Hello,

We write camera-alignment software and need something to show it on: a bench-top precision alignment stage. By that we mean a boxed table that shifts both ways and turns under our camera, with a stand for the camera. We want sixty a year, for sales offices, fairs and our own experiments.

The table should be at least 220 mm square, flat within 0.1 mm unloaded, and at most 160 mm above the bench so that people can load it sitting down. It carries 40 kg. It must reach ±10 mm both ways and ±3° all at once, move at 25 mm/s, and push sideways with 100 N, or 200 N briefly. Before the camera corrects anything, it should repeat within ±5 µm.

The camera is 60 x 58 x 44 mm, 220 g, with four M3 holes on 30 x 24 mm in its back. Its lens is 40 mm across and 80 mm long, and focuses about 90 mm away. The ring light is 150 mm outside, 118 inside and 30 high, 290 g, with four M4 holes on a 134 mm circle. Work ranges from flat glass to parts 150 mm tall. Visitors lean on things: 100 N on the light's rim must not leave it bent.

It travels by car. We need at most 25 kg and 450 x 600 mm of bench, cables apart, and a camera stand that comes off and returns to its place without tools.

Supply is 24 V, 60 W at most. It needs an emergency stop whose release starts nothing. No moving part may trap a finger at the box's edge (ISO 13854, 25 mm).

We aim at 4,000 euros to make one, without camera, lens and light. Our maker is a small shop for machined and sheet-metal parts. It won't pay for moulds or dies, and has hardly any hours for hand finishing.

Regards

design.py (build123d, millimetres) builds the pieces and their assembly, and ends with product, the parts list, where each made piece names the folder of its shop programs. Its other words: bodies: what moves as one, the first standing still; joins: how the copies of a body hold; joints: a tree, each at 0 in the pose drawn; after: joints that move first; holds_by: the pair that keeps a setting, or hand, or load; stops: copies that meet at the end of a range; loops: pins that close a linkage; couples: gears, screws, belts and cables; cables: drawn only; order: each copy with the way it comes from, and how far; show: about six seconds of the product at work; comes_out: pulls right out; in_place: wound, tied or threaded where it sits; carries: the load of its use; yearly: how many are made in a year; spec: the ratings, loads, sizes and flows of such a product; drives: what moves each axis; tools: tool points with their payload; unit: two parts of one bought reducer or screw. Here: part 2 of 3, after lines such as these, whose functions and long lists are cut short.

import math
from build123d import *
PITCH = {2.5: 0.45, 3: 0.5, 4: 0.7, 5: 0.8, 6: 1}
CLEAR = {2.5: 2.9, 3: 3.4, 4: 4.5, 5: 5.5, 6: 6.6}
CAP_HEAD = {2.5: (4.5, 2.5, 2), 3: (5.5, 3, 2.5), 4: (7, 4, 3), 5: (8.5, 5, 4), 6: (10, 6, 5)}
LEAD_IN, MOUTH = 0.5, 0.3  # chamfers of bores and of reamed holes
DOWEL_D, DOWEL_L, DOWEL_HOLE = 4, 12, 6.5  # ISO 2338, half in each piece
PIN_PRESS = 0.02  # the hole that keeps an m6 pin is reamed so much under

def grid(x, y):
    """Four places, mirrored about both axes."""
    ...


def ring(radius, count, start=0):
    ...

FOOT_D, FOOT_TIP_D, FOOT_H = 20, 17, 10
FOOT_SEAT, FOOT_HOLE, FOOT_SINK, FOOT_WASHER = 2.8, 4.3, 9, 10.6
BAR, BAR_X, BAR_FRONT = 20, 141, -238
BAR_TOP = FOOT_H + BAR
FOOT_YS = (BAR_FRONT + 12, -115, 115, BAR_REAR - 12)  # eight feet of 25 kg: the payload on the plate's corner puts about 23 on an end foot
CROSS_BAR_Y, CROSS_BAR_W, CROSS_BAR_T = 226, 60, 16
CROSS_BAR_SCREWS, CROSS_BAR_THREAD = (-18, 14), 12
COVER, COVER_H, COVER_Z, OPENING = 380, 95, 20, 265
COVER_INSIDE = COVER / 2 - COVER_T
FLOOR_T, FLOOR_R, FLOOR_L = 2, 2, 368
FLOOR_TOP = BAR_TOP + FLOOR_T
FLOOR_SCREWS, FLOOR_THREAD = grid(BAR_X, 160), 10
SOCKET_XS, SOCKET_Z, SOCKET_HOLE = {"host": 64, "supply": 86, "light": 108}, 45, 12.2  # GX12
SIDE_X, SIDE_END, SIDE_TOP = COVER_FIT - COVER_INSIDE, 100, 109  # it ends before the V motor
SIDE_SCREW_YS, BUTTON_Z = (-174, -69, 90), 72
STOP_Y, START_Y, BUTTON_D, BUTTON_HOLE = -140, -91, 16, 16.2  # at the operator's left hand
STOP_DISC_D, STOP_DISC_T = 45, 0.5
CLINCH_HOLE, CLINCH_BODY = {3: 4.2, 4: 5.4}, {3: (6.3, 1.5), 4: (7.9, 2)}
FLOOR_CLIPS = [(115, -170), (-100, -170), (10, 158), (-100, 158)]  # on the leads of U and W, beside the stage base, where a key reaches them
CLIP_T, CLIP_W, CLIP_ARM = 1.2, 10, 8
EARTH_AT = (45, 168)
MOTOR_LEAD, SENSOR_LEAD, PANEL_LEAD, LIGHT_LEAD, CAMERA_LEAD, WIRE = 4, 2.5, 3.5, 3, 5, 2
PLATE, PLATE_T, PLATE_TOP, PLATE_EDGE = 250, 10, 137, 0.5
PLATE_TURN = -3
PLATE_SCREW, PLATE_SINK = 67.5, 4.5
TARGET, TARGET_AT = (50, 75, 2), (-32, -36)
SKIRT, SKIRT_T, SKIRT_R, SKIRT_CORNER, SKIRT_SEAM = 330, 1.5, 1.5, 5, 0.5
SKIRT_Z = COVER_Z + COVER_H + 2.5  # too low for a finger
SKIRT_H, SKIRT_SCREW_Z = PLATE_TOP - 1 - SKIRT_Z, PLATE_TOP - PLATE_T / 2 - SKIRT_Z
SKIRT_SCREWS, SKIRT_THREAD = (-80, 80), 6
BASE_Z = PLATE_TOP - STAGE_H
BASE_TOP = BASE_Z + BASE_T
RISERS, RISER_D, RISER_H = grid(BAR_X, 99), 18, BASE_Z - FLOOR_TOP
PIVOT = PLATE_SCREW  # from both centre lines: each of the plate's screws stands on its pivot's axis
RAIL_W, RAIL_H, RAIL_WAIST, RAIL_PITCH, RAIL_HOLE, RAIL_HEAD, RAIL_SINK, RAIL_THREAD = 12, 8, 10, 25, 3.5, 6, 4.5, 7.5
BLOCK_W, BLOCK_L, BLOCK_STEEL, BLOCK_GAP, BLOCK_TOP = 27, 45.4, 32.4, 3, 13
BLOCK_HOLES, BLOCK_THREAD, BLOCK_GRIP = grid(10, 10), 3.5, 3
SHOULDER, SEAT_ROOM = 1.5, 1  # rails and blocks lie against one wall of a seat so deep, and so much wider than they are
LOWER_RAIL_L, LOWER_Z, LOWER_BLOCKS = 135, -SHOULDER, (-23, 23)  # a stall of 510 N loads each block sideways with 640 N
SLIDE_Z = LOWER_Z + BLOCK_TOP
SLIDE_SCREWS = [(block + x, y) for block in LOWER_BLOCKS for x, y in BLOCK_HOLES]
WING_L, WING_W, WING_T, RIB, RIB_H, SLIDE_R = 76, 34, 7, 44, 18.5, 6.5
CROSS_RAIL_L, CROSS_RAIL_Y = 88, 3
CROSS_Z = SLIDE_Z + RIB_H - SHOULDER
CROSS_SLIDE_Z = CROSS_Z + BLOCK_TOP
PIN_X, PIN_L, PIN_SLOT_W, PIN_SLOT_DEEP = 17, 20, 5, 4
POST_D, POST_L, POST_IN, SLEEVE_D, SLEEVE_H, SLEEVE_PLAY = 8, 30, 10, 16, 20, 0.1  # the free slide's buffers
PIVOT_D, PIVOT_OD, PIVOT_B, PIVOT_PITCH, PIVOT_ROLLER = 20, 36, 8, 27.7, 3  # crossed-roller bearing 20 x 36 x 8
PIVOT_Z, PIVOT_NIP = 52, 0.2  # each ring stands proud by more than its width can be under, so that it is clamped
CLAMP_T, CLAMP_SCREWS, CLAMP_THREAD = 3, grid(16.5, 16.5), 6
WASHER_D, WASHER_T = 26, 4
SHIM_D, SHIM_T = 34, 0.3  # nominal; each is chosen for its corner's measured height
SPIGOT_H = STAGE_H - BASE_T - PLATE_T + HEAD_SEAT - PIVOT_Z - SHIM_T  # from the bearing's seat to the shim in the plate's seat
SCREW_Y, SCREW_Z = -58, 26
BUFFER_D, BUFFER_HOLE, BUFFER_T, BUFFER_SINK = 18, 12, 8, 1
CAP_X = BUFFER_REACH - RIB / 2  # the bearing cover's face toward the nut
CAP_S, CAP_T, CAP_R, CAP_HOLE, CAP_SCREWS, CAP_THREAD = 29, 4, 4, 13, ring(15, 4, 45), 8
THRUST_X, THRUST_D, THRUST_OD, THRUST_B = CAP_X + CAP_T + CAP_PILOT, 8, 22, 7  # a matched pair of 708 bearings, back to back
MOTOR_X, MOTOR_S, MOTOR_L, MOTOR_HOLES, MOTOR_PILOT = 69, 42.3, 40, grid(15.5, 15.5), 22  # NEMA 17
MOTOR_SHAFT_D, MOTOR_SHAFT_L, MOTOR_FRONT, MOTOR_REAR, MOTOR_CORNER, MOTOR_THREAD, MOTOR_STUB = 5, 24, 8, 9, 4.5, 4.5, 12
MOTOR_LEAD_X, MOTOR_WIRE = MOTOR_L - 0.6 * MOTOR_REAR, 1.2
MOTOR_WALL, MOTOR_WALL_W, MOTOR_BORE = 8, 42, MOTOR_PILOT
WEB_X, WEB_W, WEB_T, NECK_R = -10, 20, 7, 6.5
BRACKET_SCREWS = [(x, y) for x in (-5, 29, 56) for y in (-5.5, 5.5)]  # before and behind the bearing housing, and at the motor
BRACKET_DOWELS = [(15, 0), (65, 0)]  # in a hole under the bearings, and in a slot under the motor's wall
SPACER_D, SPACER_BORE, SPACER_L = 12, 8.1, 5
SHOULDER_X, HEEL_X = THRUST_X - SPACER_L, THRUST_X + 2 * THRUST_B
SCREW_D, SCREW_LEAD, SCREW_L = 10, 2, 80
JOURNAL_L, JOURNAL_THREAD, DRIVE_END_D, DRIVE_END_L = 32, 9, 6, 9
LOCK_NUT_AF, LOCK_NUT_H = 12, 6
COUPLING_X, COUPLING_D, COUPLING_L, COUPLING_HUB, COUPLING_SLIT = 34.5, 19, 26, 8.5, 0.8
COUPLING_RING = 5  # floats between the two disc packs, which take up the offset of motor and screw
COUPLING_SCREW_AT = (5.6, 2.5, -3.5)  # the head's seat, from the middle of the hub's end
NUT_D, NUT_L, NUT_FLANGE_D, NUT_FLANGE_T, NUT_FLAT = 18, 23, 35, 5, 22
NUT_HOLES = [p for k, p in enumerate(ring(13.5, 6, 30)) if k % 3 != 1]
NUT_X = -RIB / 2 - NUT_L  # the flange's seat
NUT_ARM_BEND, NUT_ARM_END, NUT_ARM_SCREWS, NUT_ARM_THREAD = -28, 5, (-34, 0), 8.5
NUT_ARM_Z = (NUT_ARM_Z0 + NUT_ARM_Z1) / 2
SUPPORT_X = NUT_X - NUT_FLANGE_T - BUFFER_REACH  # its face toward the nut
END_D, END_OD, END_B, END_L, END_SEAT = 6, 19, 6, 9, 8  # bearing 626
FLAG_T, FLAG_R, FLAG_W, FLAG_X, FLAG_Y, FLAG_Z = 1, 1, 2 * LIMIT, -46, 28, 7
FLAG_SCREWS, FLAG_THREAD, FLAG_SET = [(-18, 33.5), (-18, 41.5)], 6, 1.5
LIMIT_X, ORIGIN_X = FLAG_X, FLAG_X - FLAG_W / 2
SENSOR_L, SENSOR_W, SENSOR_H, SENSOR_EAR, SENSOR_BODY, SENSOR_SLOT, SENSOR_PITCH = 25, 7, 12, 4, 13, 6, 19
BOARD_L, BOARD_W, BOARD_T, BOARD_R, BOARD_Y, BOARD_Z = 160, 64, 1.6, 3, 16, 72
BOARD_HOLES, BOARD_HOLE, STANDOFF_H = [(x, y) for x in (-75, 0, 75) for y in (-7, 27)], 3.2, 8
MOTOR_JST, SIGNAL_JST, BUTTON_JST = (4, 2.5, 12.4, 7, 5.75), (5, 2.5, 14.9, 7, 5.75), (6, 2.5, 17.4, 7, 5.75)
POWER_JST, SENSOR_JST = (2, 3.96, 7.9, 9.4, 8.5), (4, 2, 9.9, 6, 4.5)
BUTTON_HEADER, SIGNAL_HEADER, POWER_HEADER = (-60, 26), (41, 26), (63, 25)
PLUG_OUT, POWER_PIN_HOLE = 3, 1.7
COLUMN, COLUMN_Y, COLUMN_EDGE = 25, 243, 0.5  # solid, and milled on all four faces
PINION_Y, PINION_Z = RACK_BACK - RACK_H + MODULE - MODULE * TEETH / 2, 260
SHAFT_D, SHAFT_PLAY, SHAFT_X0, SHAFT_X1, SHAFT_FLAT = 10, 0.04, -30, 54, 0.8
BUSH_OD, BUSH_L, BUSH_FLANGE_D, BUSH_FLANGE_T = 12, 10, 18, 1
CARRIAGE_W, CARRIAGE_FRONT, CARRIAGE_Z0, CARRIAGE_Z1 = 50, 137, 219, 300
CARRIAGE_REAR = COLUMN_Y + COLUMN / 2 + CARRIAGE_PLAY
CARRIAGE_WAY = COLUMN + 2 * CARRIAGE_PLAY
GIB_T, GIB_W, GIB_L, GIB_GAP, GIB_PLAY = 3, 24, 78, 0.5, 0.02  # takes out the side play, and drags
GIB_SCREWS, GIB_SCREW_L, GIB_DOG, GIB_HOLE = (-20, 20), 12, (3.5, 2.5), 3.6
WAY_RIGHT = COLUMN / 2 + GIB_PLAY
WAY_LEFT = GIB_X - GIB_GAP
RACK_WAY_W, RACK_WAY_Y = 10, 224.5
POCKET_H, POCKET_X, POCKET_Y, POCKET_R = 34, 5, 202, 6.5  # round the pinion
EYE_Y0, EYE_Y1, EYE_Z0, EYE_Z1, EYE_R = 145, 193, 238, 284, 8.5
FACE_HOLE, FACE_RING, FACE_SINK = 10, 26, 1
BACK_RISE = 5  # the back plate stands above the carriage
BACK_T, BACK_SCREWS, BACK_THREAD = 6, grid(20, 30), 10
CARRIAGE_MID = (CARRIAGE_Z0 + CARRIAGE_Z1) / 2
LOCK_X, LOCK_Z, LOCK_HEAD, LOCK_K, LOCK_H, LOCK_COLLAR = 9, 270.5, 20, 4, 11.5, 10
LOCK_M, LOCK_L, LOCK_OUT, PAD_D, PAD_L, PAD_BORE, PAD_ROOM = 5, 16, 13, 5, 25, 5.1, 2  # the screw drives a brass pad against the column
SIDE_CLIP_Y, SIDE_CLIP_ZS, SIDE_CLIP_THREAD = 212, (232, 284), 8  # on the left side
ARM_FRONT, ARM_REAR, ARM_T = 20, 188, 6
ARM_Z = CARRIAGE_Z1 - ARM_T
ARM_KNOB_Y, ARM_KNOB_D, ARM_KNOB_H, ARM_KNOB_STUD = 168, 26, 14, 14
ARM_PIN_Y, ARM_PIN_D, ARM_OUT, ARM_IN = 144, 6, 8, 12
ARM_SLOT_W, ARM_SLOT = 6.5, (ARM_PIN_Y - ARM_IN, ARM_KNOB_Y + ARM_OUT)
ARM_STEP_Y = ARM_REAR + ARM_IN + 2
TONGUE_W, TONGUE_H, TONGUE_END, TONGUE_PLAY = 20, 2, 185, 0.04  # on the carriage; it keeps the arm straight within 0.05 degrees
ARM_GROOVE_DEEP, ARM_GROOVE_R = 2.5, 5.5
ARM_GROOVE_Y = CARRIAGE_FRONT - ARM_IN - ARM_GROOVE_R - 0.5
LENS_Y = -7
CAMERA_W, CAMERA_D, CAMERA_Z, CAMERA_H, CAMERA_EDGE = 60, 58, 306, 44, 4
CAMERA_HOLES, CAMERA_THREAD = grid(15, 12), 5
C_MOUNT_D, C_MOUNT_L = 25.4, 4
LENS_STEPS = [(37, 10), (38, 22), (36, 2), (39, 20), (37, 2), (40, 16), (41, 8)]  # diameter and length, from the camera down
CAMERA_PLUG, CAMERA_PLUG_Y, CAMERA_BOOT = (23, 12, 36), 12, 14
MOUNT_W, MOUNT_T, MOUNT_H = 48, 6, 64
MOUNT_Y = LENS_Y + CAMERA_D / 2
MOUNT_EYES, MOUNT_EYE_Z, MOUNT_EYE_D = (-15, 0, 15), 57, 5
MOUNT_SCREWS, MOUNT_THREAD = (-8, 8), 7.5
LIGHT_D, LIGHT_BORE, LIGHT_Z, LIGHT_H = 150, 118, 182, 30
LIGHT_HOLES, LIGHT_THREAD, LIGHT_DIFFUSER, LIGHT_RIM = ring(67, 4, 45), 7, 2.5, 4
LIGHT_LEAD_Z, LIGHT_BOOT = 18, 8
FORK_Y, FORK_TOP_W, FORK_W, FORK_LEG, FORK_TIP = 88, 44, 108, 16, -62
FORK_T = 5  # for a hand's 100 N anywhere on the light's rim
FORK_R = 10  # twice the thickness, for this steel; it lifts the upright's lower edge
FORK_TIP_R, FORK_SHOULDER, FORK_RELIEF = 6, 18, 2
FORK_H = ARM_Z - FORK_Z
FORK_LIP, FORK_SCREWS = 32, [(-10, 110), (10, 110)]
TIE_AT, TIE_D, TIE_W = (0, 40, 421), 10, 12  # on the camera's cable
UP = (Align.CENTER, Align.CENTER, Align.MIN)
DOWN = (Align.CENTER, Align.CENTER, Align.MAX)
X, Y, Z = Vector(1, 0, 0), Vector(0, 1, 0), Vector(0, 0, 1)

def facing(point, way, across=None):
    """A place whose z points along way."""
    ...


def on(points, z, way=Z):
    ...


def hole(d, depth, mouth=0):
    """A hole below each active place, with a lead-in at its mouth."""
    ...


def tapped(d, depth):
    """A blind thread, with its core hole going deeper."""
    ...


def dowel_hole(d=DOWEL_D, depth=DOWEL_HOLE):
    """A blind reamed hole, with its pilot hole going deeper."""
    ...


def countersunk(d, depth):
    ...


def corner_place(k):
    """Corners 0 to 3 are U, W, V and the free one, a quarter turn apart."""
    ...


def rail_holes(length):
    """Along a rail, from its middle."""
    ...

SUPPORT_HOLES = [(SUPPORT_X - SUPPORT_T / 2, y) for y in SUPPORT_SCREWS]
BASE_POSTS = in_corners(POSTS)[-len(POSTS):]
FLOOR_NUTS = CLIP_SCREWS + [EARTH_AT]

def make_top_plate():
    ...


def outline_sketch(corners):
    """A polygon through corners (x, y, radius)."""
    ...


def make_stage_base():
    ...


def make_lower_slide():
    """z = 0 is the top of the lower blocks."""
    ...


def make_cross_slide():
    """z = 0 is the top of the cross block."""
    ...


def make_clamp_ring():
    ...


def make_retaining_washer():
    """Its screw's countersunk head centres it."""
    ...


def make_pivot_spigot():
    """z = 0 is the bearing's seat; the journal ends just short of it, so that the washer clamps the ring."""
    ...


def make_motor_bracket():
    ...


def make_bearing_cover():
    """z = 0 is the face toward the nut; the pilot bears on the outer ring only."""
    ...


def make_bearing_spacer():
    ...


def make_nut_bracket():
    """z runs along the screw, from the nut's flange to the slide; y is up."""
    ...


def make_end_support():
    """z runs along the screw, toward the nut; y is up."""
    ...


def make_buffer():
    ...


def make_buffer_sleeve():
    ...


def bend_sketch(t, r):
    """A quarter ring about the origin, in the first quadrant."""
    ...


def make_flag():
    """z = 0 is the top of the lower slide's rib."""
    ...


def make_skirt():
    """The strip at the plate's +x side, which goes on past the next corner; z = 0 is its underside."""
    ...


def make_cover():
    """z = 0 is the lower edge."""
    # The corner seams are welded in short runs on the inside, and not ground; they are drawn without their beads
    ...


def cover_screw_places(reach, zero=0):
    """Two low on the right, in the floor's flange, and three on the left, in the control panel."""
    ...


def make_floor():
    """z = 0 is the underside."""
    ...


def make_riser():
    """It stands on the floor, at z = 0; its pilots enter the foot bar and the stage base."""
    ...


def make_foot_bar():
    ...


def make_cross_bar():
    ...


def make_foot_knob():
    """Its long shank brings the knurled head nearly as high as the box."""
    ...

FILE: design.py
def make_carriage():
    """The origin lies on the pinion's axis."""
    front, rear, low, high = CARRIAGE_FRONT - PINION_Y, CARRIAGE_REAR - PINION_Y, CARRIAGE_Z0 - PINION_Z, CARRIAGE_Z1 - PINION_Z
    ahead, behind = (Align.CENTER, Align.MAX, Align.MIN), (Align.CENTER, Align.MIN, Align.MIN)
    with BuildPart() as carriage:
        with Locations((0, rear, low)):
            Box(CARRIAGE_W, rear - front, high - low, align=ahead)
            Box(RACK_WAY_W, CARRIAGE_REAR - RACK_WAY_Y, high - low, align=ahead, mode=Mode.SUBTRACT)
        with Locations(((WAY_LEFT + WAY_RIGHT) / 2, rear, low)):
            Box(WAY_RIGHT - WAY_LEFT, CARRIAGE_WAY, high - low, align=ahead, mode=Mode.SUBTRACT)
        with Locations((0, front, high - ARM_T)):
            Box(CARRIAGE_W, ARM_STEP_Y - CARRIAGE_FRONT, ARM_T, align=behind, mode=Mode.SUBTRACT)
        with Locations((0, front, high - ARM_T)):
            Box(TONGUE_W - TONGUE_PLAY, TONGUE_END - CARRIAGE_FRONT, TONGUE_H, align=behind)
        with BuildSketch(Plane.XZ.offset(-rear)):
            with Locations(((POCKET_X - WAY_RIGHT) / 2, 0)):
                RectangleRounded(POCKET_X + WAY_RIGHT, POCKET_H, POCKET_R)
        extrude(amount=CARRIAGE_REAR - POCKET_Y, mode=Mode.SUBTRACT)
        with BuildSketch(Plane.YZ):
            with Locations((EYE_Y0 - PINION_Y, EYE_Z0 - PINION_Z)):
                RectangleRounded(EYE_Y1 - EYE_Y0, EYE_Z1 - EYE_Z0, EYE_R, align=Align.MIN)
        extrude(amount=CARRIAGE_W / 2, both=True, mode=Mode.SUBTRACT)
        with Locations(*[facing((s * CARRIAGE_W / 2, 0, 0), (s, 0, 0)) for s in (-1, 1)]):
            hole(BUSH_OD, CARRIAGE_W / 2, LEAD_IN)  # H7
        with Locations(facing((0, front, 0), -Y)):
            hole(FACE_RING, FACE_SINK)
            hole(FACE_HOLE, EYE_Y0 - CARRIAGE_FRONT)
        with Locations(facing((LOCK_X, rear - CARRIAGE_WAY, LOCK_Z - PINION_Z), Y)):
            hole(PAD_BORE, PAD_L + PAD_ROOM)
            hole(LOCK_M, CARRIAGE_REAR - CARRIAGE_WAY - EYE_Y1)
        with Locations(*[facing((x, rear, CARRIAGE_MID + z - PINION_Z), Y) for x, z in BACK_SCREWS]):
            tapped(4, BACK_THREAD)
        with Locations((0, ARM_KNOB_Y - PINION_Y, high - ARM_T + TONGUE_H)):
            hole(6, ARM_Z + TONGUE_H - EYE_Z1)
        with Locations((0, ARM_PIN_Y - PINION_Y, high - ARM_T + TONGUE_H)):
            dowel_hole(ARM_PIN_D - PIN_PRESS, DOWEL_L - ARM_T + TONGUE_H)
        with Locations(*[facing((-CARRIAGE_W / 2, SIDE_CLIP_Y - PINION_Y, z - PINION_Z), -X) for z in SIDE_CLIP_ZS]):
            tapped(4, SIDE_CLIP_THREAD)
        with Locations(*[facing((-CARRIAGE_W / 2, COLUMN_Y - PINION_Y, CARRIAGE_MID + z - PINION_Z), -X) for z in GIB_SCREWS]):
            hole(5, CARRIAGE_W / 2 + WAY_LEFT)
    return carriage.part


def make_gib():
    """y is up; the dog points of its screws stand in the holes."""
    with BuildPart() as gib:
        Box(GIB_W, GIB_L, GIB_T, align=UP)
        with Locations(*[(0, y, GIB_T) for y in GIB_SCREWS]):
            hole(GIB_HOLE, GIB_T)
    return gib.part


def make_lock_pad():
    with BuildPart() as pad:
        Cylinder(PAD_D / 2, PAD_L, align=UP)
        chamfer(pad.edges().filter_by(GeomType.CIRCLE).sort_by(Axis.Z)[0], MOUTH)
    return pad.part


def make_back_plate():
    """y is up; the face at z = 0 runs on the column."""
    with BuildPart() as plate:
        with Locations((0, BACK_RISE / 2)):
            Box(CARRIAGE_W, CARRIAGE_Z1 - CARRIAGE_Z0 + BACK_RISE, BACK_T, align=UP)
        with Locations(*on(BACK_SCREWS, BACK_T)):
            hole(CLEAR[4], BACK_T)
    return plate.part


def make_arm():
    """The origin is the middle of the lower front edge."""
    with BuildPart() as arm:
        with BuildSketch():
            Rectangle(CARRIAGE_W, ARM_REAR - ARM_FRONT, align=(Align.CENTER, Align.MIN))
            with Locations((0, sum(ARM_SLOT) / 2 - ARM_FRONT)):
                SlotOverall(ARM_SLOT[1] - ARM_SLOT[0] + ARM_PIN_D, ARM_SLOT_W, rotation=90, mode=Mode.SUBTRACT)
        extrude(amount=ARM_T)
        with BuildSketch():
            with Locations((0, ARM_GROOVE_Y - ARM_FRONT)):
                RectangleRounded(TONGUE_W, ARM_REAR - ARM_GROOVE_Y + ARM_GROOVE_R, ARM_GROOVE_R, align=(Align.CENTER, Align.MIN))
        extrude(amount=ARM_GROOVE_DEEP, mode=Mode.SUBTRACT)
        with Locations(*[(x, MOUNT_Y + MOUNT_T / 2 - ARM_FRONT, ARM_T) for x in MOUNT_SCREWS]):
            hole(CLEAR[3], ARM_T)
        with Locations(*[(x, y - ARM_FRONT, ARM_T) for x, y in FORK_SCREWS]):
            countersunk(4, ARM_T)
    return arm.part


MOUNT_HOLES = [(x, CAMERA_Z + CAMERA_H / 2 + z - CARRIAGE_Z1) for x, z in CAMERA_HOLES]


def mount_outline():
    w = MOUNT_W / 2
    return [(-w, 0, 0), (w, 0, 0), (w, MOUNT_H, 3), (-w, MOUNT_H, 3)]


def make_camera_plate():
    """y is up; the camera lies on the face at z = MOUNT_T."""
    outline = outline_sketch(mount_outline())
    with BuildPart() as plate:
        extrude(outline, MOUNT_T)
        with Locations(*on(MOUNT_HOLES, MOUNT_T)):
            hole(CLEAR[3], MOUNT_T)
        with Locations(*[(x, MOUNT_EYE_Z, MOUNT_T) for x in MOUNT_EYES]):
            hole(MOUNT_EYE_D, MOUNT_T)
        with Locations(*[facing((x, 0, MOUNT_T / 2), -Y) for x in MOUNT_SCREWS]):
            tapped(3, MOUNT_THREAD)
    return plate.part


def make_light_bracket():
    """The origin lies on the ring light's top, under the upright's front face."""
    bend, out = bend_sketch(FORK_T, FORK_R), FORK_T + FORK_R
    w, n, leg_x = FORK_W / 2, FORK_TOP_W / 2, (FORK_W - FORK_LEG) / 2
    right = [(w - FORK_LEG, out + FORK_RELIEF), (w - FORK_LEG, out), (w, out), (w, FORK_SHOULDER), (n, FORK_H - FORK_SHOULDER), (n, FORK_H - out)]
    with BuildPart() as fork:
        with BuildSketch(Plane.XZ):
            Polygon(*right, *[(-x, z) for x, z in reversed(right)], align=None)
        extrude(amount=-FORK_T)
        with BuildSketch(Plane.YZ):
            with Locations((out, FORK_H - out)):
                add(bend, rotation=90)
            with Locations((out, FORK_H - FORK_T)):
                Rectangle(FORK_LIP - out, FORK_T, align=Align.MIN)
        extrude(amount=n, both=True)
        for x in (-leg_x, leg_x):
            with BuildSketch(Plane.YZ.offset(x)):
                with Locations((-FORK_R, out)):
                    add(bend, rotation=-90)
                with Locations((-FORK_R, 0)):
                    Rectangle(FORK_Y - FORK_TIP - FORK_R, FORK_T, align=(Align.MAX, Align.MIN))
            extrude(amount=FORK_LEG / 2, both=True)
        fillet(fork.edges().filter_by(Axis.Z).group_by(Axis.Y)[0], FORK_TIP_R)
        with Locations(*[(x, LENS_Y + y - FORK_Y, FORK_T) for x, y in LIGHT_HOLES]):
            hole(CLEAR[4], FORK_T)
        with Locations(*[(x, y - FORK_Y, FORK_H) for x, y in FORK_SCREWS]):
            hole(4, FORK_T)
    return fork.part


def make_control_board():
    with BuildPart() as board:
        with BuildSketch():
            RectangleRounded(BOARD_L, BOARD_W, BOARD_R)
            with Locations(*BOARD_HOLES):
                Circle(BOARD_HOLE / 2, mode=Mode.SUBTRACT)
            with Locations(POWER_HEADER), GridLocations(POWER_JST[1], 0, POWER_JST[0], 1):
                Circle(POWER_PIN_HOLE / 2, mode=Mode.SUBTRACT)
        extrude(amount=BOARD_T)
    return board.part


# ---------------------------------------------------------------- standard parts


def shank(d, length):
    """A screw's thread below z = 0, with its chamfered tip."""
    tip = 0.6 * PITCH[d]
    Cylinder(d / 2, length - tip, align=DOWN)
    with Locations((0, 0, tip - length)):
        Cone(d / 2 - tip, d / 2, tip, align=DOWN)


def key_socket(size, top, depth):
    with BuildSketch(Plane.XY.offset(top), mode=Mode.PRIVATE) as socket:
        RegularPolygon(size / 2, 6, major_radius=False)
    extrude(socket.sketch, -depth, mode=Mode.SUBTRACT)


def make_cap_screw(d, length):
    head, high, key = CAP_HEAD[d]
    with BuildPart() as screw:
        Cylinder(head / 2, high, align=UP)
        chamfer(screw.edges().sort_by(Axis.Z)[-1], 0.1 * d)
        shank(d, length)
        key_socket(key, high, 0.55 * high)
    return screw.part


def make_button_screw(d, length):
    head, high, key = 1.9 * d if d < 6 else 10.5, 0.55 * d, {3: 2, 4: 2.5, 5: 3, 6: 4}[d]
    with BuildPart() as screw:
        with BuildSketch(Plane.XZ):
            with BuildLine():
                Polyline((0.22 * head, high), (0, high), (0, 0), (head / 2, 0), (head / 2, 0.15 * high))
                RadiusArc((head / 2, 0.15 * high), (0.22 * head, high), -0.6 * head)
            make_face()
        revolve(axis=Axis.Z)
        shank(d, length)
        key_socket(key, high, 0.6 * high)
    return screw.part


def make_countersunk_screw(d, length):
    with BuildPart() as screw:
        Cone(d / 2, 1.12 * d, 0.62 * d, align=DOWN)
        shank(d, length)
        key_socket({3: 2, 4: 2.5}[d], 0, 0.4 * d)
    return screw.part


def make_set_screw(d, length):
    with BuildPart() as screw:
        shank(d, length)
        key_socket(d / 2, 0, 0.6 * d)
    return screw.part


def make_gib_screw():
    """ISO 4028; z = 0 is the shoulder behind the dog point."""
    dog, long = GIB_DOG
    with BuildPart() as screw:
        Cylinder(5 / 2, GIB_SCREW_L - long, align=UP)
        Cylinder(dog / 2, long, align=DOWN)
        key_socket(2.5, GIB_SCREW_L - long, 3)
    return screw.part


def make_dowel(d, length):
    with BuildPart() as dowel:
        Cylinder(d / 2, length, align=UP)
        chamfer(dowel.edges().filter_by(GeomType.CIRCLE), 0.1 * d)
    return dowel.part


def make_sleeve(outside, bore, length):
    """A bearing ring or a standoff, standing on z = 0."""
    with BuildPart() as sleeve:
        Cylinder(outside / 2, length, align=UP)
        Cylinder(bore / 2, length, align=UP, mode=Mode.SUBTRACT)
    return sleeve.part


def make_outer_ring(outside, bore, width):
    with BuildPart() as race:
        Cylinder(outside / 2, width, align=UP)
        chamfer(race.edges().filter_by(GeomType.CIRCLE), 0.3)
        Cylinder(bore / 2, width, align=UP, mode=Mode.SUBTRACT)
    return race.part


def make_clinch_nut(d):
    wide, high = CLINCH_BODY[d]
    with BuildPart() as nut:
        Cylinder(wide / 2, high, align=UP)
        Cylinder(CLINCH_HOLE[d] / 2, 0.9, align=DOWN)
        Cylinder(d / 2, 2 * high, mode=Mode.SUBTRACT)
    return nut.part


def make_circlip(groove, thick, wide, lug):
    """DIN 471, seated on its groove's floor."""
    inner, gap = groove / 2, 0.25 * groove
    with BuildPart() as clip:
        with BuildSketch():
            with Locations((0, 0.2 * wide)):
                Circle(inner + 0.8 * wide)
            Rectangle(gap + 1.8 * lug, inner + lug, align=(Align.CENTER, Align.MAX))
            Circle(inner + lug, mode=Mode.INTERSECT)
            Circle(inner, mode=Mode.SUBTRACT)
            Rectangle(gap, 2 * (inner + lug), align=(Align.CENTER, Align.MAX), mode=Mode.SUBTRACT)
            with Locations(*[(s * (gap + 0.9 * lug) / 2, -inner - 0.35 * lug) for s in (-1, 1)]):
                Circle(0.2 * lug, mode=Mode.SUBTRACT)
        extrude(amount=thick)
    return clip.part


# ---------------------------------------------------------------- bought units


def rail_section(play=0):
    """Across a profile rail, with a ball track in each side."""
    w, n, h = RAIL_W / 2 + play, RAIL_WAIST / 2 + play, RAIL_H
    right = [(w, 0), (w, 0.45 * h), (n, 0.58 * h), (n, 0.68 * h), (w, 0.8 * h), (w, 0.95 * h + play), (w - 0.05 * h, h + play)]
    with BuildSketch(Plane.YZ, mode=Mode.PRIVATE) as section:
        Polygon(*right, *[(-y, z) for y, z in reversed(right)], align=None)
    return section.sketch


def make_rail(length):
    """Along x, on z = 0."""
    section = rail_section()
    with BuildPart() as rail:
        extrude(section, length / 2, both=True)
        with Locations(*[(x, 0, RAIL_H) for x in rail_holes(length)]):
            hole(RAIL_HEAD, RAIL_SINK)
            hole(RAIL_HOLE, RAIL_H)
    return rail.part


def make_block():
    """In its rail's frame: a steel body between two end caps. The balls aren't drawn"""
    section = rail_section(0.05)
    with BuildPart() as block:
        with Locations((0, 0, BLOCK_GAP)):
            Box(BLOCK_STEEL, BLOCK_W, BLOCK_TOP - BLOCK_GAP, align=UP)
            Box(BLOCK_L, BLOCK_W - 0.8, BLOCK_TOP - BLOCK_GAP - 0.5, align=UP)
        chamfer(block.edges().filter_by(Axis.X).group_by(Axis.Z)[-1], MOUTH)
        extrude(section, BLOCK_L / 2, both=True, mode=Mode.SUBTRACT)
        with Locations(*on(BLOCK_HOLES, BLOCK_TOP)):
            hole(3, BLOCK_THREAD)
    return block.part


def make_pivot_outer_ring():
    p, h, c = PIVOT_PITCH / 2 + 0.25, PIVOT_ROLLER * 0.707, PIVOT_B / 2
    with BuildPart() as race:
        with BuildSketch(Plane.XZ):
            Polygon((p, 0), (PIVOT_OD / 2, 0), (PIVOT_OD / 2, PIVOT_B), (p, PIVOT_B), (p, c + h), (p + h, c), (p, c - h), align=None)
        revolve(axis=Axis.Z)
        chamfer(race.edges().filter_by(GeomType.CIRCLE).group_by(SortBy.RADIUS)[-1], 0.4)
    return race.part


def make_pivot_inner_ring():
    p, h, c = PIVOT_PITCH / 2, PIVOT_ROLLER * 0.707, PIVOT_B / 2
    with BuildPart() as race:
        with BuildSketch(Plane.XZ):  # the row of crossed rollers is one ridge on this ring
            Polygon((PIVOT_D / 2, 0), (p - 0.25, 0), (p - 0.25, c - h), (p, c - h), (p + h, c), (p, c + h), (p - 0.25, c + h), (p - 0.25, PIVOT_B), (PIVOT_D / 2, PIVOT_B), align=None)
        revolve(axis=Axis.Z)
        chamfer(race.edges().filter_by(GeomType.CIRCLE).group_by(SortBy.RADIUS)[0], 0.4)
    return race.part


def make_ball_screw():
    """The shoulder lies on z = 0, the ball thread above it."""
    with BuildPart() as screw:
        Cylinder(SCREW_D / 2, SCREW_L, align=UP)
        chamfer(screw.edges().filter_by(GeomType.CIRCLE), 0.3)
        Cylinder(THRUST_D / 2, JOURNAL_L, align=DOWN)
        Cylinder(DRIVE_END_D / 2, JOURNAL_L + DRIVE_END_L, align=DOWN)
        Cylinder(END_D / 2, SCREW_L + END_L, align=UP)
        ends = screw.edges().filter_by(GeomType.CIRCLE).sort_by(Axis.Z)
        chamfer([ends[0], ends[-1]], LEAD_IN)
        with BuildSketch(Plane.XY.offset(SCREW_L + END_B)):  # circlip groove
            Circle(END_D)
            Circle(5.7 / 2, mode=Mode.SUBTRACT)
        extrude(amount=0.8, mode=Mode.SUBTRACT)
    return screw.part


def make_ball_nut():
    """The flange's seat lies on z = 0, the body above it."""
    with BuildPart() as nut:
        Cylinder(NUT_FLANGE_D / 2, NUT_FLANGE_T, align=DOWN)
        Box(NUT_FLANGE_D, NUT_FLAT, NUT_FLANGE_T, align=DOWN, mode=Mode.INTERSECT)
        with Locations(*NUT_HOLES):
            hole(CLEAR[4], NUT_FLANGE_T)
        Cylinder(NUT_D / 2 - 0.01, NUT_L, align=UP)
        chamfer(nut.edges().filter_by(GeomType.CIRCLE).sort_by(Axis.Z)[-1], 0.8)
        with Locations((0, 0, NUT_L)):
            hole(SCREW_D, NUT_L + NUT_FLANGE_T)
        with Locations((0, 0, NUT_L), facing((0, 0, -NUT_FLANGE_T), -Z)):  # seats of the wipers
            hole((SCREW_D + NUT_D) / 2, 1)
    return nut.part


def make_lock_nut():
    with BuildPart() as nut:
        with BuildSketch():
            RegularPolygon(LOCK_NUT_AF / 2, 6, major_radius=False)
            Circle(THRUST_D / 2, mode=Mode.SUBTRACT)
        extrude(amount=LOCK_NUT_H)
    return nut.part


COUPLING_ENDS = [facing((0, 0, 0), -Z, -X), facing((0, 0, COUPLING_L), Z, X)]
COUPLING_SCREWS = [end * facing(COUPLING_SCREW_AT, Y) for end in COUPLING_ENDS]


def make_coupling():
    """Two slit clamping hubs, each joined to a middle ring by a pack of steel discs; the screw's side stands on z = 0."""
    with BuildPart() as coupling:
        Cylinder(COUPLING_D / 2 - 1, COUPLING_L, align=UP)
        with Locations((0, 0, COUPLING_L / 2)):
            Cylinder(COUPLING_D / 2, COUPLING_RING)
        for end, bore in zip(COUPLING_ENDS, (DRIVE_END_D, MOTOR_SHAFT_D)):
            with Locations(end):
                Cylinder(COUPLING_D / 2, COUPLING_HUB, align=DOWN)
                hole(bore, COUPLING_L / 2)
                Box(COUPLING_D, COUPLING_SLIT, COUPLING_HUB - 1, align=(Align.MIN, Align.CENTER, Align.MAX), mode=Mode.SUBTRACT)
                with Locations((0, 0, 1.5 - COUPLING_HUB)):  # the cross slit frees the half that the screw draws in
                    Box(COUPLING_D, COUPLING_D, COUPLING_SLIT, align=(Align.MIN, Align.MIN, Align.MAX), mode=Mode.SUBTRACT)
        with Locations(*COUPLING_SCREWS):
            Cylinder(CAP_HEAD[2.5][0] / 2 + 0.1, COUPLING_D / 2, align=UP, mode=Mode.SUBTRACT)
            hole(CLEAR[2.5], COUPLING_SCREW_AT[1])
            hole(2.5, COUPLING_D)
        with Locations((0, 0, COUPLING_L / 2)):
            Cylinder(DRIVE_END_D / 2 + 1, COUPLING_L - 2 * COUPLING_HUB, mode=Mode.SUBTRACT)
    return coupling.part


def motor_block(top, tall):
    with BuildPart(mode=Mode.PRIVATE) as block:
        with Locations((0, 0, top)):
            Box(MOTOR_S, MOTOR_S, tall, align=DOWN)
        chamfer(block.edges().filter_by(Axis.Z), MOTOR_CORNER)
    return block.part


def make_motor_caps():
    """The flange lies on z = 0, the shaft points to +z, the leads leave at -y."""
    front, rear = motor_block(0, MOTOR_FRONT), motor_block(MOTOR_REAR - MOTOR_L, MOTOR_REAR)
    with BuildPart() as caps:
        add(front)
        add(rear)
        Cylinder(MOTOR_PILOT / 2, 2, align=UP)
        with Locations((0, 0, 2)):
            hole(MOTOR_SHAFT_D + 0.2, MOTOR_FRONT + 1)
            hole(1.8 * MOTOR_SHAFT_D, 0.6)
        with Locations((0, -MOTOR_S / 2, -MOTOR_LEAD_X)):  # where the leads come out
            Box(4 * MOTOR_WIRE + 1.5, 4, MOTOR_WIRE + 1.5, mode=Mode.SUBTRACT)
        with Locations(*MOTOR_HOLES):
            hole(3, MOTOR_THREAD)
        with Locations(*on(MOTOR_HOLES, -MOTOR_L, -Z)):  # the case screws' heads lie in these
            hole(5.6, 1.2)
    return caps.part


def make_motor_stator():
    return motor_block(-MOTOR_FRONT, MOTOR_L - MOTOR_FRONT - MOTOR_REAR)


def make_motor_shaft():
    with BuildPart() as shaft:
        with Locations((0, 0, MOTOR_SHAFT_L)):
            Cylinder(MOTOR_SHAFT_D / 2, MOTOR_SHAFT_L + MOTOR_FRONT - 1.2, align=DOWN)
        chamfer(shaft.edges().group_by(Axis.Z)[-1], 0.3)
        with Locations((0, MOTOR_SHAFT_D / 2 - 0.5, MOTOR_SHAFT_L)):
            Box(MOTOR_SHAFT_D, 1, 15, align=(Align.CENTER, Align.MIN, Align.MAX), mode=Mode.SUBTRACT)
    return shaft.part


def make_motor_leads():
    with BuildPart() as leads:
        with Locations(*[facing((1.05 * k * MOTOR_WIRE, 2 - MOTOR_S / 2, -MOTOR_LEAD_X), -Y) for k in (-1.5, -0.5, 0.5, 1.5)]):
            Cylinder(MOTOR_WIRE / 2, MOTOR_STUB + 2, align=UP)
    return leads.part


def make_limit_sensor():
    with BuildPart() as sensor:
        Box(SENSOR_W, SENSOR_L, SENSOR_EAR, align=UP)
        Box(SENSOR_W, SENSOR_BODY, SENSOR_H, align=UP)
        with Locations((0, 0, SENSOR_EAR + 1)):
            Box(SENSOR_W, SENSOR_SLOT, SENSOR_H, align=UP, mode=Mode.SUBTRACT)
        with Locations(*[(0, s * SENSOR_PITCH / 2, SENSOR_EAR) for s in (-1, 1)]):
            hole(3.2, SENSOR_EAR)
    return sensor.part


def make_header(size):
    """Its pins stand along x; the plug comes from +z."""
    poles, pitch, wide, high, deep = size
    with BuildPart() as header:
        Box(wide, deep, high, align=UP)
        with Locations((0, 0, 1.5)):
            Box(wide - 1, deep - 1, high, align=UP, mode=Mode.SUBTRACT)
            Box(2, deep, high, align=(Align.CENTER, Align.MIN, Align.MIN), mode=Mode.SUBTRACT)  # keyway
    return header.part


def make_plug(size):
    poles, pitch, wide, high, deep = size
    with BuildPart() as plug:
        with Locations((0, 0, 1.5)):
            Box(wide - 1.1, deep - 1.1, high - 1.5 + PLUG_OUT, align=UP)
            Box(1.8, deep / 2, high - 1.5 + PLUG_OUT, align=(Align.CENTER, Align.MIN, Align.MIN))  # key
    return plug.part


GX_THREAD, GX_FRONT, GX_BACK, GX_CUP, GX_BORE, GX_PLUG_L = 12, 9.5, 6.5, 3.5, 9.6, 34


def make_gx_socket(pins):
    """GX12: the panel's back lies on z = 0, the plug comes from +z."""
    with BuildPart() as socket:
        with Locations((0, 0, -GX_BACK)):
            Cylinder(GX_THREAD / 2, GX_BACK + GX_FRONT, align=UP)
        Cylinder(7.5, 2, align=DOWN)
        with Locations((0, 0, GX_FRONT)):
            hole(GX_BORE, GX_FRONT - 1)
        with Locations((0, GX_BORE / 2, 1)):  # keyway
            Box(2.2, 1.2, GX_FRONT, align=UP, mode=Mode.SUBTRACT)
        with Locations(*on(ring(2.7, pins, 90 + 180 / pins), -GX_BACK - GX_CUP)):
            Cylinder(0.5, GX_CUP + GX_BACK + GX_FRONT - 2, align=UP)
    return socket.part


def make_gx_nut():
    with BuildPart() as nut:
        with BuildSketch(Plane.XY.offset(FLOOR_T)):
            RegularPolygon(7, 6, major_radius=False)
            Circle(GX_THREAD / 2, mode=Mode.SUBTRACT)
        extrude(amount=2)
    return nut.part


def make_light_plug():
    """GX12-2 with its screwed ring, in the socket's frame."""
    with BuildPart() as plug:
        with BuildSketch(Plane.XZ):
            Polygon((0, 1), (4.65, 1), (4.65, GX_FRONT), (6, GX_FRONT), (6, 4.5), (7.5, 4.5), (7.5, 13), (6.5, 13), (6.5, 24), (4.5, 27), (4.5, GX_PLUG_L + 1), (0, GX_PLUG_L + 1), align=None)
        revolve(axis=Axis.Z)
        with Locations(*on(ring(2.7, 2, 180), GX_FRONT)):
            hole(1.1, GX_FRONT)
    return plug.part


STOP_COLLAR, STOP_RISE, STOP_TRAVEL, STOP_NECK, STOP_DEEP, STOP_TAB, STOP_TABS = 20, 27, 4, 9.5, 28, 6, grid(4.4, 6.6)


def make_stop_body():
    with BuildPart() as body:
        Cylinder(STOP_COLLAR / 2, 5, align=UP)
        fillet(body.edges().group_by(Axis.Z)[-1], 1.2)
        Cylinder(BUTTON_D / 2, STOP_NECK, align=DOWN)
        with Locations((0, 0, 5)):
            hole(13.4, STOP_TRAVEL + 1)
    return body.part


def make_stop_head():
    with BuildPart() as head:
        with Locations((0, 0, STOP_RISE)):
            Cylinder(15, 14, align=DOWN)
        fillet(head.edges().group_by(Axis.Z)[-1], 7)
        fillet(head.edges().group_by(Axis.Z)[0], 1.5)
        with Locations((0, 0, STOP_TRAVEL)):
            Cylinder(6.55, STOP_RISE - 2 * STOP_TRAVEL, align=UP)
    return head.part


def make_stop_nut():
    with BuildPart() as nut:
        with BuildSketch(Plane.XY.offset(-FLOOR_T)):
            Circle(STOP_COLLAR / 2)
            with PolarLocations(STOP_COLLAR / 2, 12):
                Circle(1, mode=Mode.SUBTRACT)
            Circle(BUTTON_D / 2, mode=Mode.SUBTRACT)
        extrude(amount=-4)
    return nut.part


def make_stop_contacts():
    with BuildPart() as contacts:
        with Locations((0, 0, -STOP_NECK)):
            Box(STOP_COLLAR, STOP_COLLAR, 6, align=DOWN)
            Box(17.3, 17.8, STOP_DEEP - STOP_NECK, align=DOWN)
        with Locations(*on(STOP_TABS, -STOP_DEEP)):
            Box(2.8, 0.5, STOP_TAB, align=DOWN)
    return contacts.part


START_HEAD, START_FACE, START_TRAVEL, START_THREAD, START_DEEP, START_TAB, START_TABS = 18, 12, 2.5, 15, 26, 7, (-4, 0, 4)


def make_start_body():
    with BuildPart() as body:
        Cylinder(START_HEAD / 2, 2, align=UP)
        chamfer(body.edges().sort_by(Axis.Z)[-1], 0.8)
        Cylinder(BUTTON_D / 2, START_THREAD, align=DOWN)
        Cylinder(BUTTON_D / 2 - 1, START_DEEP, align=DOWN)
        with Locations(*[(x, 0, -START_DEEP) for x in START_TABS]):
            Box(0.5, 2.8, START_TAB, align=DOWN)
        with Locations((0, 0, 2)):
            hole(START_FACE + 0.2, 2.6 + START_TRAVEL)
    return body.part


def make_start_face():
    with BuildPart() as face:
        with Locations((0, 0, -0.5)):
            Cylinder(START_FACE / 2, 2.8, align=UP)
        fillet(face.edges().sort_by(Axis.Z)[-1], 0.25)
    return face.part


def make_start_nut():
    with BuildPart() as nut:
        with BuildSketch(Plane.XY.offset(-FLOOR_T)):
            RegularPolygon(START_HEAD / 2, 6, major_radius=False)
            Circle(BUTTON_D / 2, mode=Mode.SUBTRACT)
        extrude(amount=-3)
    return nut.part


def make_earth_terminal():
    """A crimped ring for M4; the wire leaves along +x."""
    with BuildPart() as terminal:
        with BuildSketch():
            Circle(4)
            Rectangle(8, 2.8, align=(Align.MIN, Align.CENTER))
            Circle(2.15, mode=Mode.SUBTRACT)
        extrude(amount=0.75)
        with Locations(facing((6.5, 0, 2.2), X)):
            Cylinder(2.15, 10.5, align=UP)
    return terminal.part


def make_p_clip(d):
    """The cable runs along y above the origin, the screw stands at +x."""
    screw = d / 2 + CLIP_ARM
    with BuildPart() as clip:
        with BuildSketch(Plane.XZ):
            with Locations((0, d / 2 + CLIP_T)):
                Circle(d / 2 + CLIP_T)
            Rectangle(screw + CLIP_W / 2, 2 * CLIP_T, align=Align.MIN)
            with Locations((0, d / 2 + CLIP_T)):
                Circle(d / 2, mode=Mode.SUBTRACT)
        extrude(amount=CLIP_W / 2, both=True)
        with Locations((screw, 0, 2 * CLIP_T)):
            hole(4.4, 2 * CLIP_T)
    return clip.part


def make_rubber_foot():
    with BuildPart() as foot:
        Cone(FOOT_TIP_D / 2, FOOT_D / 2, FOOT_H, align=DOWN)
        fillet(foot.edges().group_by(Axis.Z)[0], 1.1)
        hole(FOOT_HOLE, FOOT_H)
        with Locations((0, 0, 1 - FOOT_SEAT)):
            hole(FOOT_WASHER, 1)
            hole(FOOT_SINK, FOOT_H)
    return foot.part


def make_foot_washer():
    with BuildPart() as washer:
        with Locations((0, 0, 1 - FOOT_SEAT)):
            Cylinder(FOOT_WASHER / 2, 1, align=DOWN)
            hole(FOOT_HOLE, 1)
    return washer.part


def make_flanged_bush():
    with BuildPart() as bush:
        Cylinder(BUSH_OD / 2, BUSH_L - BUSH_FLANGE_T, align=DOWN)
        chamfer(bush.edges().filter_by(GeomType.CIRCLE).sort_by(Axis.Z)[0], LEAD_IN)
        Cylinder(BUSH_FLANGE_D / 2, BUSH_FLANGE_T, align=UP)
        Cylinder(SHAFT_D / 2, 2 * BUSH_L, mode=Mode.SUBTRACT)
    return bush.part


def make_lock_screw():
    with BuildPart() as screw:
        with BuildSketch(Plane.XY.offset(LOCK_H)):
            Circle(LOCK_HEAD / 2)
            with PolarLocations(LOCK_HEAD / 2, 36):
                Rectangle(0.6, 0.6, rotation=45, mode=Mode.SUBTRACT)  # knurl
        extrude(amount=-LOCK_K)
        Cylinder(LOCK_COLLAR / 2, LOCK_H - 1, align=UP)
        shank(LOCK_M, LOCK_L)
    return screw.part


def make_arm_knob():
    with BuildPart() as knob:
        Cylinder(ARM_KNOB_D / 2, ARM_KNOB_H, align=UP)
        fillet(knob.edges().sort_by(Axis.Z)[-1], 3)
        with PolarLocations(ARM_KNOB_D / 2 + 0.6, 16):
            Cylinder(1.3, ARM_KNOB_H, align=UP, mode=Mode.SUBTRACT)
        shank(6, ARM_KNOB_STUD)
    return knob.part

def make_camera():
    """The lens flange lies on z = 0; the tapped holes face +y."""
    with BuildPart() as camera:
        Box(CAMERA_W, CAMERA_D, CAMERA_H, align=UP)
        chamfer(camera.edges().group_by(Axis.Z)[0], CAMERA_EDGE)
        with Locations(facing((0, 0, 0), -Z)):
            hole(C_MOUNT_D, 2 * C_MOUNT_L)
        with Locations((0, CAMERA_PLUG_Y, CAMERA_H)):  # data socket
            Box(12, 8, 8, align=DOWN, mode=Mode.SUBTRACT)
        with Locations((-19, -8, CAMERA_H)):  # trigger socket
            Cylinder(5, 3, align=UP)
            Cylinder(3.5, 3, align=UP, mode=Mode.SUBTRACT)
        with Locations(facing((0, -CAMERA_D / 2, CAMERA_H - 5), -Y)):  # case screw
            Cylinder(3.5, 1.2, align=UP)
        with Locations(*[facing((x, CAMERA_D / 2, CAMERA_H / 2 + z), Y) for x, z in CAMERA_HOLES]):
            hole(3, CAMERA_THREAD)
    return camera.part


def make_camera_plug():
    wide, deep, high = CAMERA_PLUG
    with BuildPart() as plug:
        Box(wide, deep, high, align=UP)
        chamfer(plug.edges().filter_by(Axis.Y).group_by(Axis.Z)[-1], 4)
        Box(12 + PIN_PRESS, 8 + PIN_PRESS, 7, align=DOWN)  # the shell, which the socket's springs grip
        with Locations((0, 0, high)):
            Cone(deep / 2 - 0.5, CAMERA_LEAD / 2 + 0.5, CAMERA_BOOT, align=UP)
    return plug.part


def make_lens():
    with BuildPart() as lens:
        Cylinder(C_MOUNT_D / 2, C_MOUNT_L, align=UP)  # C-mount
        z = 0
        for d, length in LENS_STEPS:
            with Locations((0, 0, z)):
                Cylinder(d / 2, length, align=DOWN)
            z -= length
        with Locations(facing((0, 0, z), -Z)):
            hole(LENS_STEPS[-1][0] - 6, 4)
        for height, turn in ((-39, 10), (-28, -35)):  # locking screws of focus and iris
            with Locations(Rot(0, 0, turn) * facing((17, 0, height), X)):
                Cylinder(1.2, 8, align=UP)
                with Locations((0, 0, 6)):
                    Cylinder(3, 6, align=UP)
    return lens.part


def make_light_housing():
    with BuildPart() as housing:
        Cylinder(LIGHT_D / 2, LIGHT_H, align=UP)
        chamfer(housing.edges().filter_by(GeomType.CIRCLE), 0.8)
        Cylinder(LIGHT_BORE / 2, LIGHT_H, align=UP, mode=Mode.SUBTRACT)
        Cylinder(LIGHT_BORE / 2 + LIGHT_DIFFUSER, LIGHT_H - LIGHT_RIM, align=UP, mode=Mode.SUBTRACT)
        with Locations(*on(LIGHT_HOLES, LIGHT_H)):
            hole(4, LIGHT_THREAD)
        with Locations(*on(ring(67, 4), LIGHT_H)):  # spare mounting holes
            hole(4, LIGHT_THREAD)
        with Locations(facing((0, LIGHT_D / 2 - 1, LIGHT_LEAD_Z), Y)):
            Cylinder(3, LIGHT_BOOT + 1, align=UP)
    return housing.part


def make_usb_plug():
    """It lies on the table, its cable at the origin, pointing along +y."""
    with BuildPart() as plug:
        with Locations((0, 8, 0)):
            Box(16, 20, 8, align=(Align.CENTER, Align.MIN, Align.CENTER))
        fillet(plug.edges().filter_by(Axis.Y), 2.4)
        with Locations((0, 28, 0)):
            Box(12, 12, 4.5, align=(Align.CENTER, Align.MIN, Align.CENTER))
        with Locations(facing((0, 0, 0), Y)):
            Cone(3.2, 3.8, 8, align=UP)
    return plug.part


def make_target():
    with BuildPart() as target:
        Box(*TARGET, align=UP)
    return target.part


# ---------------------------------------------------------------- places

TURN = math.radians(PLATE_TURN)
SHIFT = PIVOT * (math.cos(TURN) + math.sin(TURN) - 1)
CROSS_SHIFT = PIVOT * (math.sin(TURN) - math.cos(TURN) + 1)
CORNERS = [corner_place(k) for k in range(4)]
LOWERS = [c * Pos(SHIFT, 0, 0) for c in CORNERS]
CROSSES = [c * Pos(0, CROSS_SHIFT, 0) for c in LOWERS]
TABLE = Rot(0, 0, PLATE_TURN)
SPIGOTS = [TABLE * c * Pos(0, 0, PIVOT_Z) for c in CORNERS]
SKIRTS = [TABLE * Rot(0, 0, 90 * k) * Pos(0, 0, SKIRT_Z) for k in range(4)]
LOWER_RAILS = [c * Pos(0, 0, LOWER_Z) for c in CORNERS]
CROSS_RAILS = [low * Pos(0, CROSS_RAIL_Y, CROSS_Z) * Rot(0, 0, 90) for low in LOWERS]
DRIVES = [c * Pos(0, SCREW_Y, 0) for c in CORNERS[:3]]
NUTS = [d * facing((NUT_X + SHIFT, 0, SCREW_Z), X, Y) for d in DRIVES]
FLAGS = [low * Pos(0, 0, SLIDE_Z + RIB_H) for low in LOWERS]
FEET = [(x, y) for x in (-BAR_X, BAR_X) for y in FOOT_YS]
PANEL = {name: facing((x, COVER_INSIDE - FLOOR_T, SOCKET_Z), Y, -X) for name, x in SOCKET_XS.items()}
STOP = facing((SIDE_X - STOP_DISC_T, STOP_Y, BUTTON_Z), -X, Y)
START = facing((SIDE_X, START_Y, BUTTON_Z), -X, Z)
BOARD = facing((SIDE_X + STANDOFF_H, BOARD_Y, BOARD_Z), X, Y)
CLIPS = [Pos(x, y, FLOOR_TOP) * Rot(0, 0, 90) for x, y in FLOOR_CLIPS]
TIE = facing(TIE_AT, (0, 1, 0.3))
EARTH = Pos(*EARTH_AT, FLOOR_TOP)
SIDE_CLIPS = [facing((-CARRIAGE_W / 2, SIDE_CLIP_Y, z + s * (d / 2 + CLIP_ARM)), -X, Z * -s) for z, d, s in zip(SIDE_CLIP_ZS, (CAMERA_LEAD, LIGHT_LEAD), (1, -1))]
MOUNT = facing((0, MOUNT_Y + MOUNT_T, CARRIAGE_Z1), -Y, X)


def on_screw(x, way=1):
    """On each screw's axis at x, with z toward the motor (1) or away from it."""
    return [d * facing((x, 0, SCREW_Z), X * way, Y * way) for d in DRIVES]


def on_pinion(x, way=1):
    return facing((x, PINION_Y, PINION_Z), X * way, Y)


def on_board(x, y):
    return BOARD * Pos(x, y, BOARD_T)


if __name__ == "__main__":
    coupling_screw, m3x6, m3x10, m3x12, m3x16 = (make_cap_screw(*s) for s in ((2.5, 8), (3, 6), (3, 10), (3, 12), (3, 16)))
    m4x10, m4x14, m4x30, m5x35, m5x40, m6x10, m6x30 = (make_cap_screw(*s) for s in ((4, 10), (4, 14), (4, 30), (5, 35), (5, 40), (6, 10), (6, 30)))
    button3x6, button4x6, button4x8, button4x10, button5x10, button6x12 = (make_button_screw(*s) for s in ((3, 6), (4, 6), (4, 8), (4, 10), (5, 10), (6, 12)))
    sunk3x8, sunk4x10, post, sleeve = make_countersunk_screw(3, 8), make_countersunk_screw(4, 10), make_dowel(POST_D, POST_L), make_buffer_sleeve()
    dowel, stop_pin, clinch_nut, standoff = make_dowel(DOWEL_D, DOWEL_L), make_dowel(DOWEL_D, PIN_L), make_clinch_nut(3), make_sleeve(CLINCH_HOLE[3], 3, STANDOFF_H)
    lower_rail, cross_rail, block, lower_slide, cross_slide = make_rail(LOWER_RAIL_L), make_rail(CROSS_RAIL_L), make_block(), make_lower_slide(), make_cross_slide()
    pivot_outer, pivot_inner, clamp_ring, washer, spigot = make_pivot_outer_ring(), make_pivot_inner_ring(), make_clamp_ring(), make_retaining_washer(), make_pivot_spigot()
    bracket, bearing_cover, spacer, nut_bracket, support, buffer, flag = make_motor_bracket(), make_bearing_cover(), make_bearing_spacer(), make_nut_bracket(), make_end_support(), make_buffer(), make_flag()
    thrust_outer, thrust_inner = make_outer_ring(THRUST_OD, 13, THRUST_B), make_sleeve(12.5, THRUST_D, THRUST_B)
    end_outer, end_inner, end_clip = make_outer_ring(END_OD, 10.7, END_B), make_sleeve(10.2, END_D, END_B), make_circlip(5.7, 0.7, 1.3, 2.7)
    ball_screw, ball_nut, lock_nut, coupling, sensor = make_ball_screw(), make_ball_nut(), make_lock_nut(), make_coupling(), make_limit_sensor()
    motor_caps, motor_stator, motor_shaft, motor_leads = make_motor_caps(), make_motor_stator(), make_motor_shaft(), make_motor_leads()
    foot_bar, riser, rubber_foot, foot_washer, foot_knob, bush = make_foot_bar(), make_riser(), make_rubber_foot(), make_foot_washer(), make_foot_knob(), make_flanged_bush()
    motor_header, motor_plug, sensor_header, sensor_plug = make_header(MOTOR_JST), make_plug(MOTOR_JST), make_header(SENSOR_JST), make_plug(SENSOR_JST)
    gx_nut, floor_nut, motor_clip, gib_screw = make_gx_nut(), make_clinch_nut(4), make_p_clip(MOTOR_LEAD), make_gib_screw()
    skirt, shim = make_skirt(), make_sleeve(SHIM_D, CLEAR[4], SHIM_T)
    assembly = Compound(children=[
        *[Pos(x, 0, FOOT_H) * foot_bar for x in (-BAR_X, BAR_X)],  # Foot bar
        Pos(0, CROSS_BAR_Y, BAR_TOP) * make_cross_bar(),  # Cross bar-1
        *[facing((s * (BAR_X + BAR / 2), CROSS_BAR_Y + y, BAR_TOP - CROSS_BAR_T / 2), (s, 0, 0)) * m6x30 for s in (-1, 1) for y in CROSS_BAR_SCREWS],  # Cross bar screw
        *[p * rubber_foot for p in on(FEET, FOOT_H)],  # Rubber foot
        *[p * foot_washer for p in on(FEET, FOOT_H)],  # Rubber foot washer
        *[p * m4x10 for p in on(FEET, FOOT_H - FOOT_SEAT, -Z)],  # Foot screw
        Pos(0, 0, BAR_TOP) * make_floor(),  # Floor-1
        *[p * button5x10 for p in on(FLOOR_SCREWS, FLOOR_TOP)],  # Floor screw
        *[p * Rot(180, 0, 0) * clinch_nut for p in cover_screw_places(-SIDE_X - FLOOR_T)],  # Clinch nut
        *[p * floor_nut for p in on(FLOOR_NUTS, BAR_TOP, -Z)],  # Floor nut
        Pos(0, 0, COVER_Z) * make_cover(),  # Cover-1
        *[p * button3x6 for p in cover_screw_places(COVER / 2)],  # Cover screw
        *[p * riser for p in on(RISERS, FLOOR_TOP)],  # Riser
        *[p * m5x40 for p in on(RISERS, BASE_TOP)],  # Stage screw
        Pos(0, 0, BASE_Z) * make_stage_base(),  # Stage base-1
        *[r * lower_rail for r in LOWER_RAILS],  # Lower rail
        *[r * Pos(x, 0, RAIL_H - RAIL_SINK) * m3x10 for r in LOWER_RAILS for x in rail_holes(LOWER_RAIL_L)],  # Lower rail screw
        *[low * Pos(x, 0, LOWER_Z) * block for low in LOWERS for x in LOWER_BLOCKS],  # Lower block
        *[low * Pos(0, 0, SLIDE_Z) * lower_slide for low in LOWERS],  # Lower slide
        *[low * p * m3x6 for low in LOWERS for p in on(SLIDE_SCREWS, SLIDE_Z + BLOCK_GRIP)],  # Lower block screw
        *[r * cross_rail for r in CROSS_RAILS],  # Cross rail
        *[r * Pos(x, 0, RAIL_H - RAIL_SINK) * m3x10 for r in CROSS_RAILS for x in rail_holes(CROSS_RAIL_L)],  # Cross rail screw
        *[c * Pos(0, 0, CROSS_Z) * Rot(0, 0, 90) * block for c in CROSSES],  # Cross block
        *[c * Pos(0, 0, CROSS_SLIDE_Z) * cross_slide for c in CROSSES],  # Cross slide
        *[c * p * m3x6 for c in CROSSES for p in on(BLOCK_HOLES, CROSS_SLIDE_Z + BLOCK_GRIP)],  # Cross block screw
        *[c * Pos(PIN_X, 0, CROSS_SLIDE_Z - SHOULDER + DOWEL_HOLE - PIN_L) * stop_pin for c in CROSSES],  # Stop pin
        *[p * post for p in on(BASE_POSTS, BASE_TOP - POST_IN)],  # Buffer post
        *[p * sleeve for p in on(BASE_POSTS, BASE_TOP)],  # Buffer sleeve
        *[c * Pos(0, 0, PIVOT_Z) * pivot_outer for c in CROSSES],  # Pivot outer ring
        *[c * Pos(0, 0, PIVOT_Z + PIVOT_B) * clamp_ring for c in CROSSES],  # Clamp ring
        *[c * p * sunk3x8 for c in CROSSES for p in on(CLAMP_SCREWS, PIVOT_Z + PIVOT_B + CLAMP_T - 0.04)],  # Clamp ring screw
        *[s * pivot_inner for s in SPIGOTS],  # Pivot inner ring
        *[s * washer for s in SPIGOTS],  # Retaining washer
        *[s * spigot for s in SPIGOTS],  # Pivot spigot
        *[s * facing((0, 0, 0.02 - WASHER_T), -Z) * sunk4x10 for s in SPIGOTS],  # Spigot screw
        TABLE * Pos(0, 0, PLATE_TOP - PLATE_T) * make_top_plate(),  # Top plate-1
        *[TABLE * p * m4x10 for p in on(grid(PLATE_SCREW, PLATE_SCREW), PLATE_TOP - PLATE_SINK)],  # Plate screw
        *[s * Pos(0, 0, SPIGOT_H) * shim for s in SPIGOTS],  # Pivot shim
        *[s * skirt for s in SKIRTS],  # Skirt
        *[s * facing((PLATE / 2 + SKIRT_T, y, SKIRT_SCREW_Z), X) * button3x6 for s in SKIRTS for y in SKIRT_SCREWS],  # Skirt screw
        TABLE * Pos(*TARGET_AT, PLATE_TOP) * make_target(),  # Glass target-1
        *[d * bracket for d in DRIVES],  # Motor bracket
        *[d * Pos(x, y, -DOWEL_L / 2) * dowel for d in DRIVES for x, y in BRACKET_DOWELS],  # Bracket dowel
        *[d * p * m4x14 for d in DRIVES for p in on(BRACKET_SCREWS, WEB_T)],  # Bracket screw
        *[p * Pos(0, 0, k * THRUST_B) * thrust_outer for p in on_screw(THRUST_X) for k in (0, 1)],  # Thrust bearing outer ring
        *[p * Pos(0, 0, k * THRUST_B) * thrust_inner for p in on_screw(THRUST_X) for k in (0, 1)],  # Thrust bearing inner ring
        *[p * bearing_cover for p in on_screw(CAP_X)],  # Bearing cover
        *[p * Pos(x, y) * m3x10 for p in on_screw(CAP_X, -1) for x, y in CAP_SCREWS],  # Bearing cover screw
        *[p * Pos(0, 0, z) * spacer for p in on_screw(SHOULDER_X) for z in (0, HEEL_X - SHOULDER_X)],  # Bearing spacer
        *[p * lock_nut for p in on_screw(HEEL_X + SPACER_L)],  # Lock nut
        *[p * ball_screw for p in on_screw(SHOULDER_X, -1)],  # Ball screw
        *[p * coupling for p in on_screw(COUPLING_X)],  # Coupling
        *[p * s * coupling_screw for p in on_screw(COUPLING_X) for s in COUPLING_SCREWS],  # Coupling screw
        *[p * motor_caps for p in on_screw(MOTOR_X, -1)],  # Motor caps
        *[p * motor_stator for p in on_screw(MOTOR_X, -1)],  # Motor stator
        *[p * motor_shaft for p in on_screw(MOTOR_X, -1)],  # Motor shaft
        *[p * motor_leads for p in on_screw(MOTOR_X, -1)],  # Motor leads
        *[p * Pos(x, y) * m3x12 for p in on_screw(MOTOR_X - MOTOR_WALL, -1) for x, y in MOTOR_HOLES],  # Motor screw
        *[n * ball_nut for n in NUTS],  # Ball nut
        *[n * nut_bracket for n in NUTS],  # Nut bracket
        *[n * p * m4x14 for n in NUTS for p in on(NUT_HOLES, -NUT_FLANGE_T, -Z)],  # Ball nut screw
        *[low * facing((NUT_X, y, NUT_ARM_Z), -X) * m4x30 for low in LOWERS[:3] for y in NUT_ARM_SCREWS],  # Nut bracket screw
        *[p * support for p in on_screw(SUPPORT_X)],  # End support
        *[d * p * m4x14 for d in DRIVES for p in on(SUPPORT_HOLES, WEB_T)],  # Support screw
        *[p * end_outer for p in on_screw(SHOULDER_X - SCREW_L, -1)],  # End bearing outer ring
        *[p * end_inner for p in on_screw(SHOULDER_X - SCREW_L, -1)],  # End bearing inner ring
        *[p * end_clip for p in on_screw(SHOULDER_X - SCREW_L - END_B, -1)],  # End circlip
        *[p * buffer for pair in zip(on_screw(CAP_X + BUFFER_SINK, -1), on_screw(SUPPORT_X - BUFFER_SINK)) for p in pair],  # Buffer
        *[f * flag for f in FLAGS],  # Flag
        *[f * p * button3x6 for f in FLAGS for p in on(FLAG_SCREWS, FLAG_T)],  # Flag screw
        *[c * Pos(LIMIT_X, FLAG_Y) * sensor for c in CORNERS],  # Limit sensor
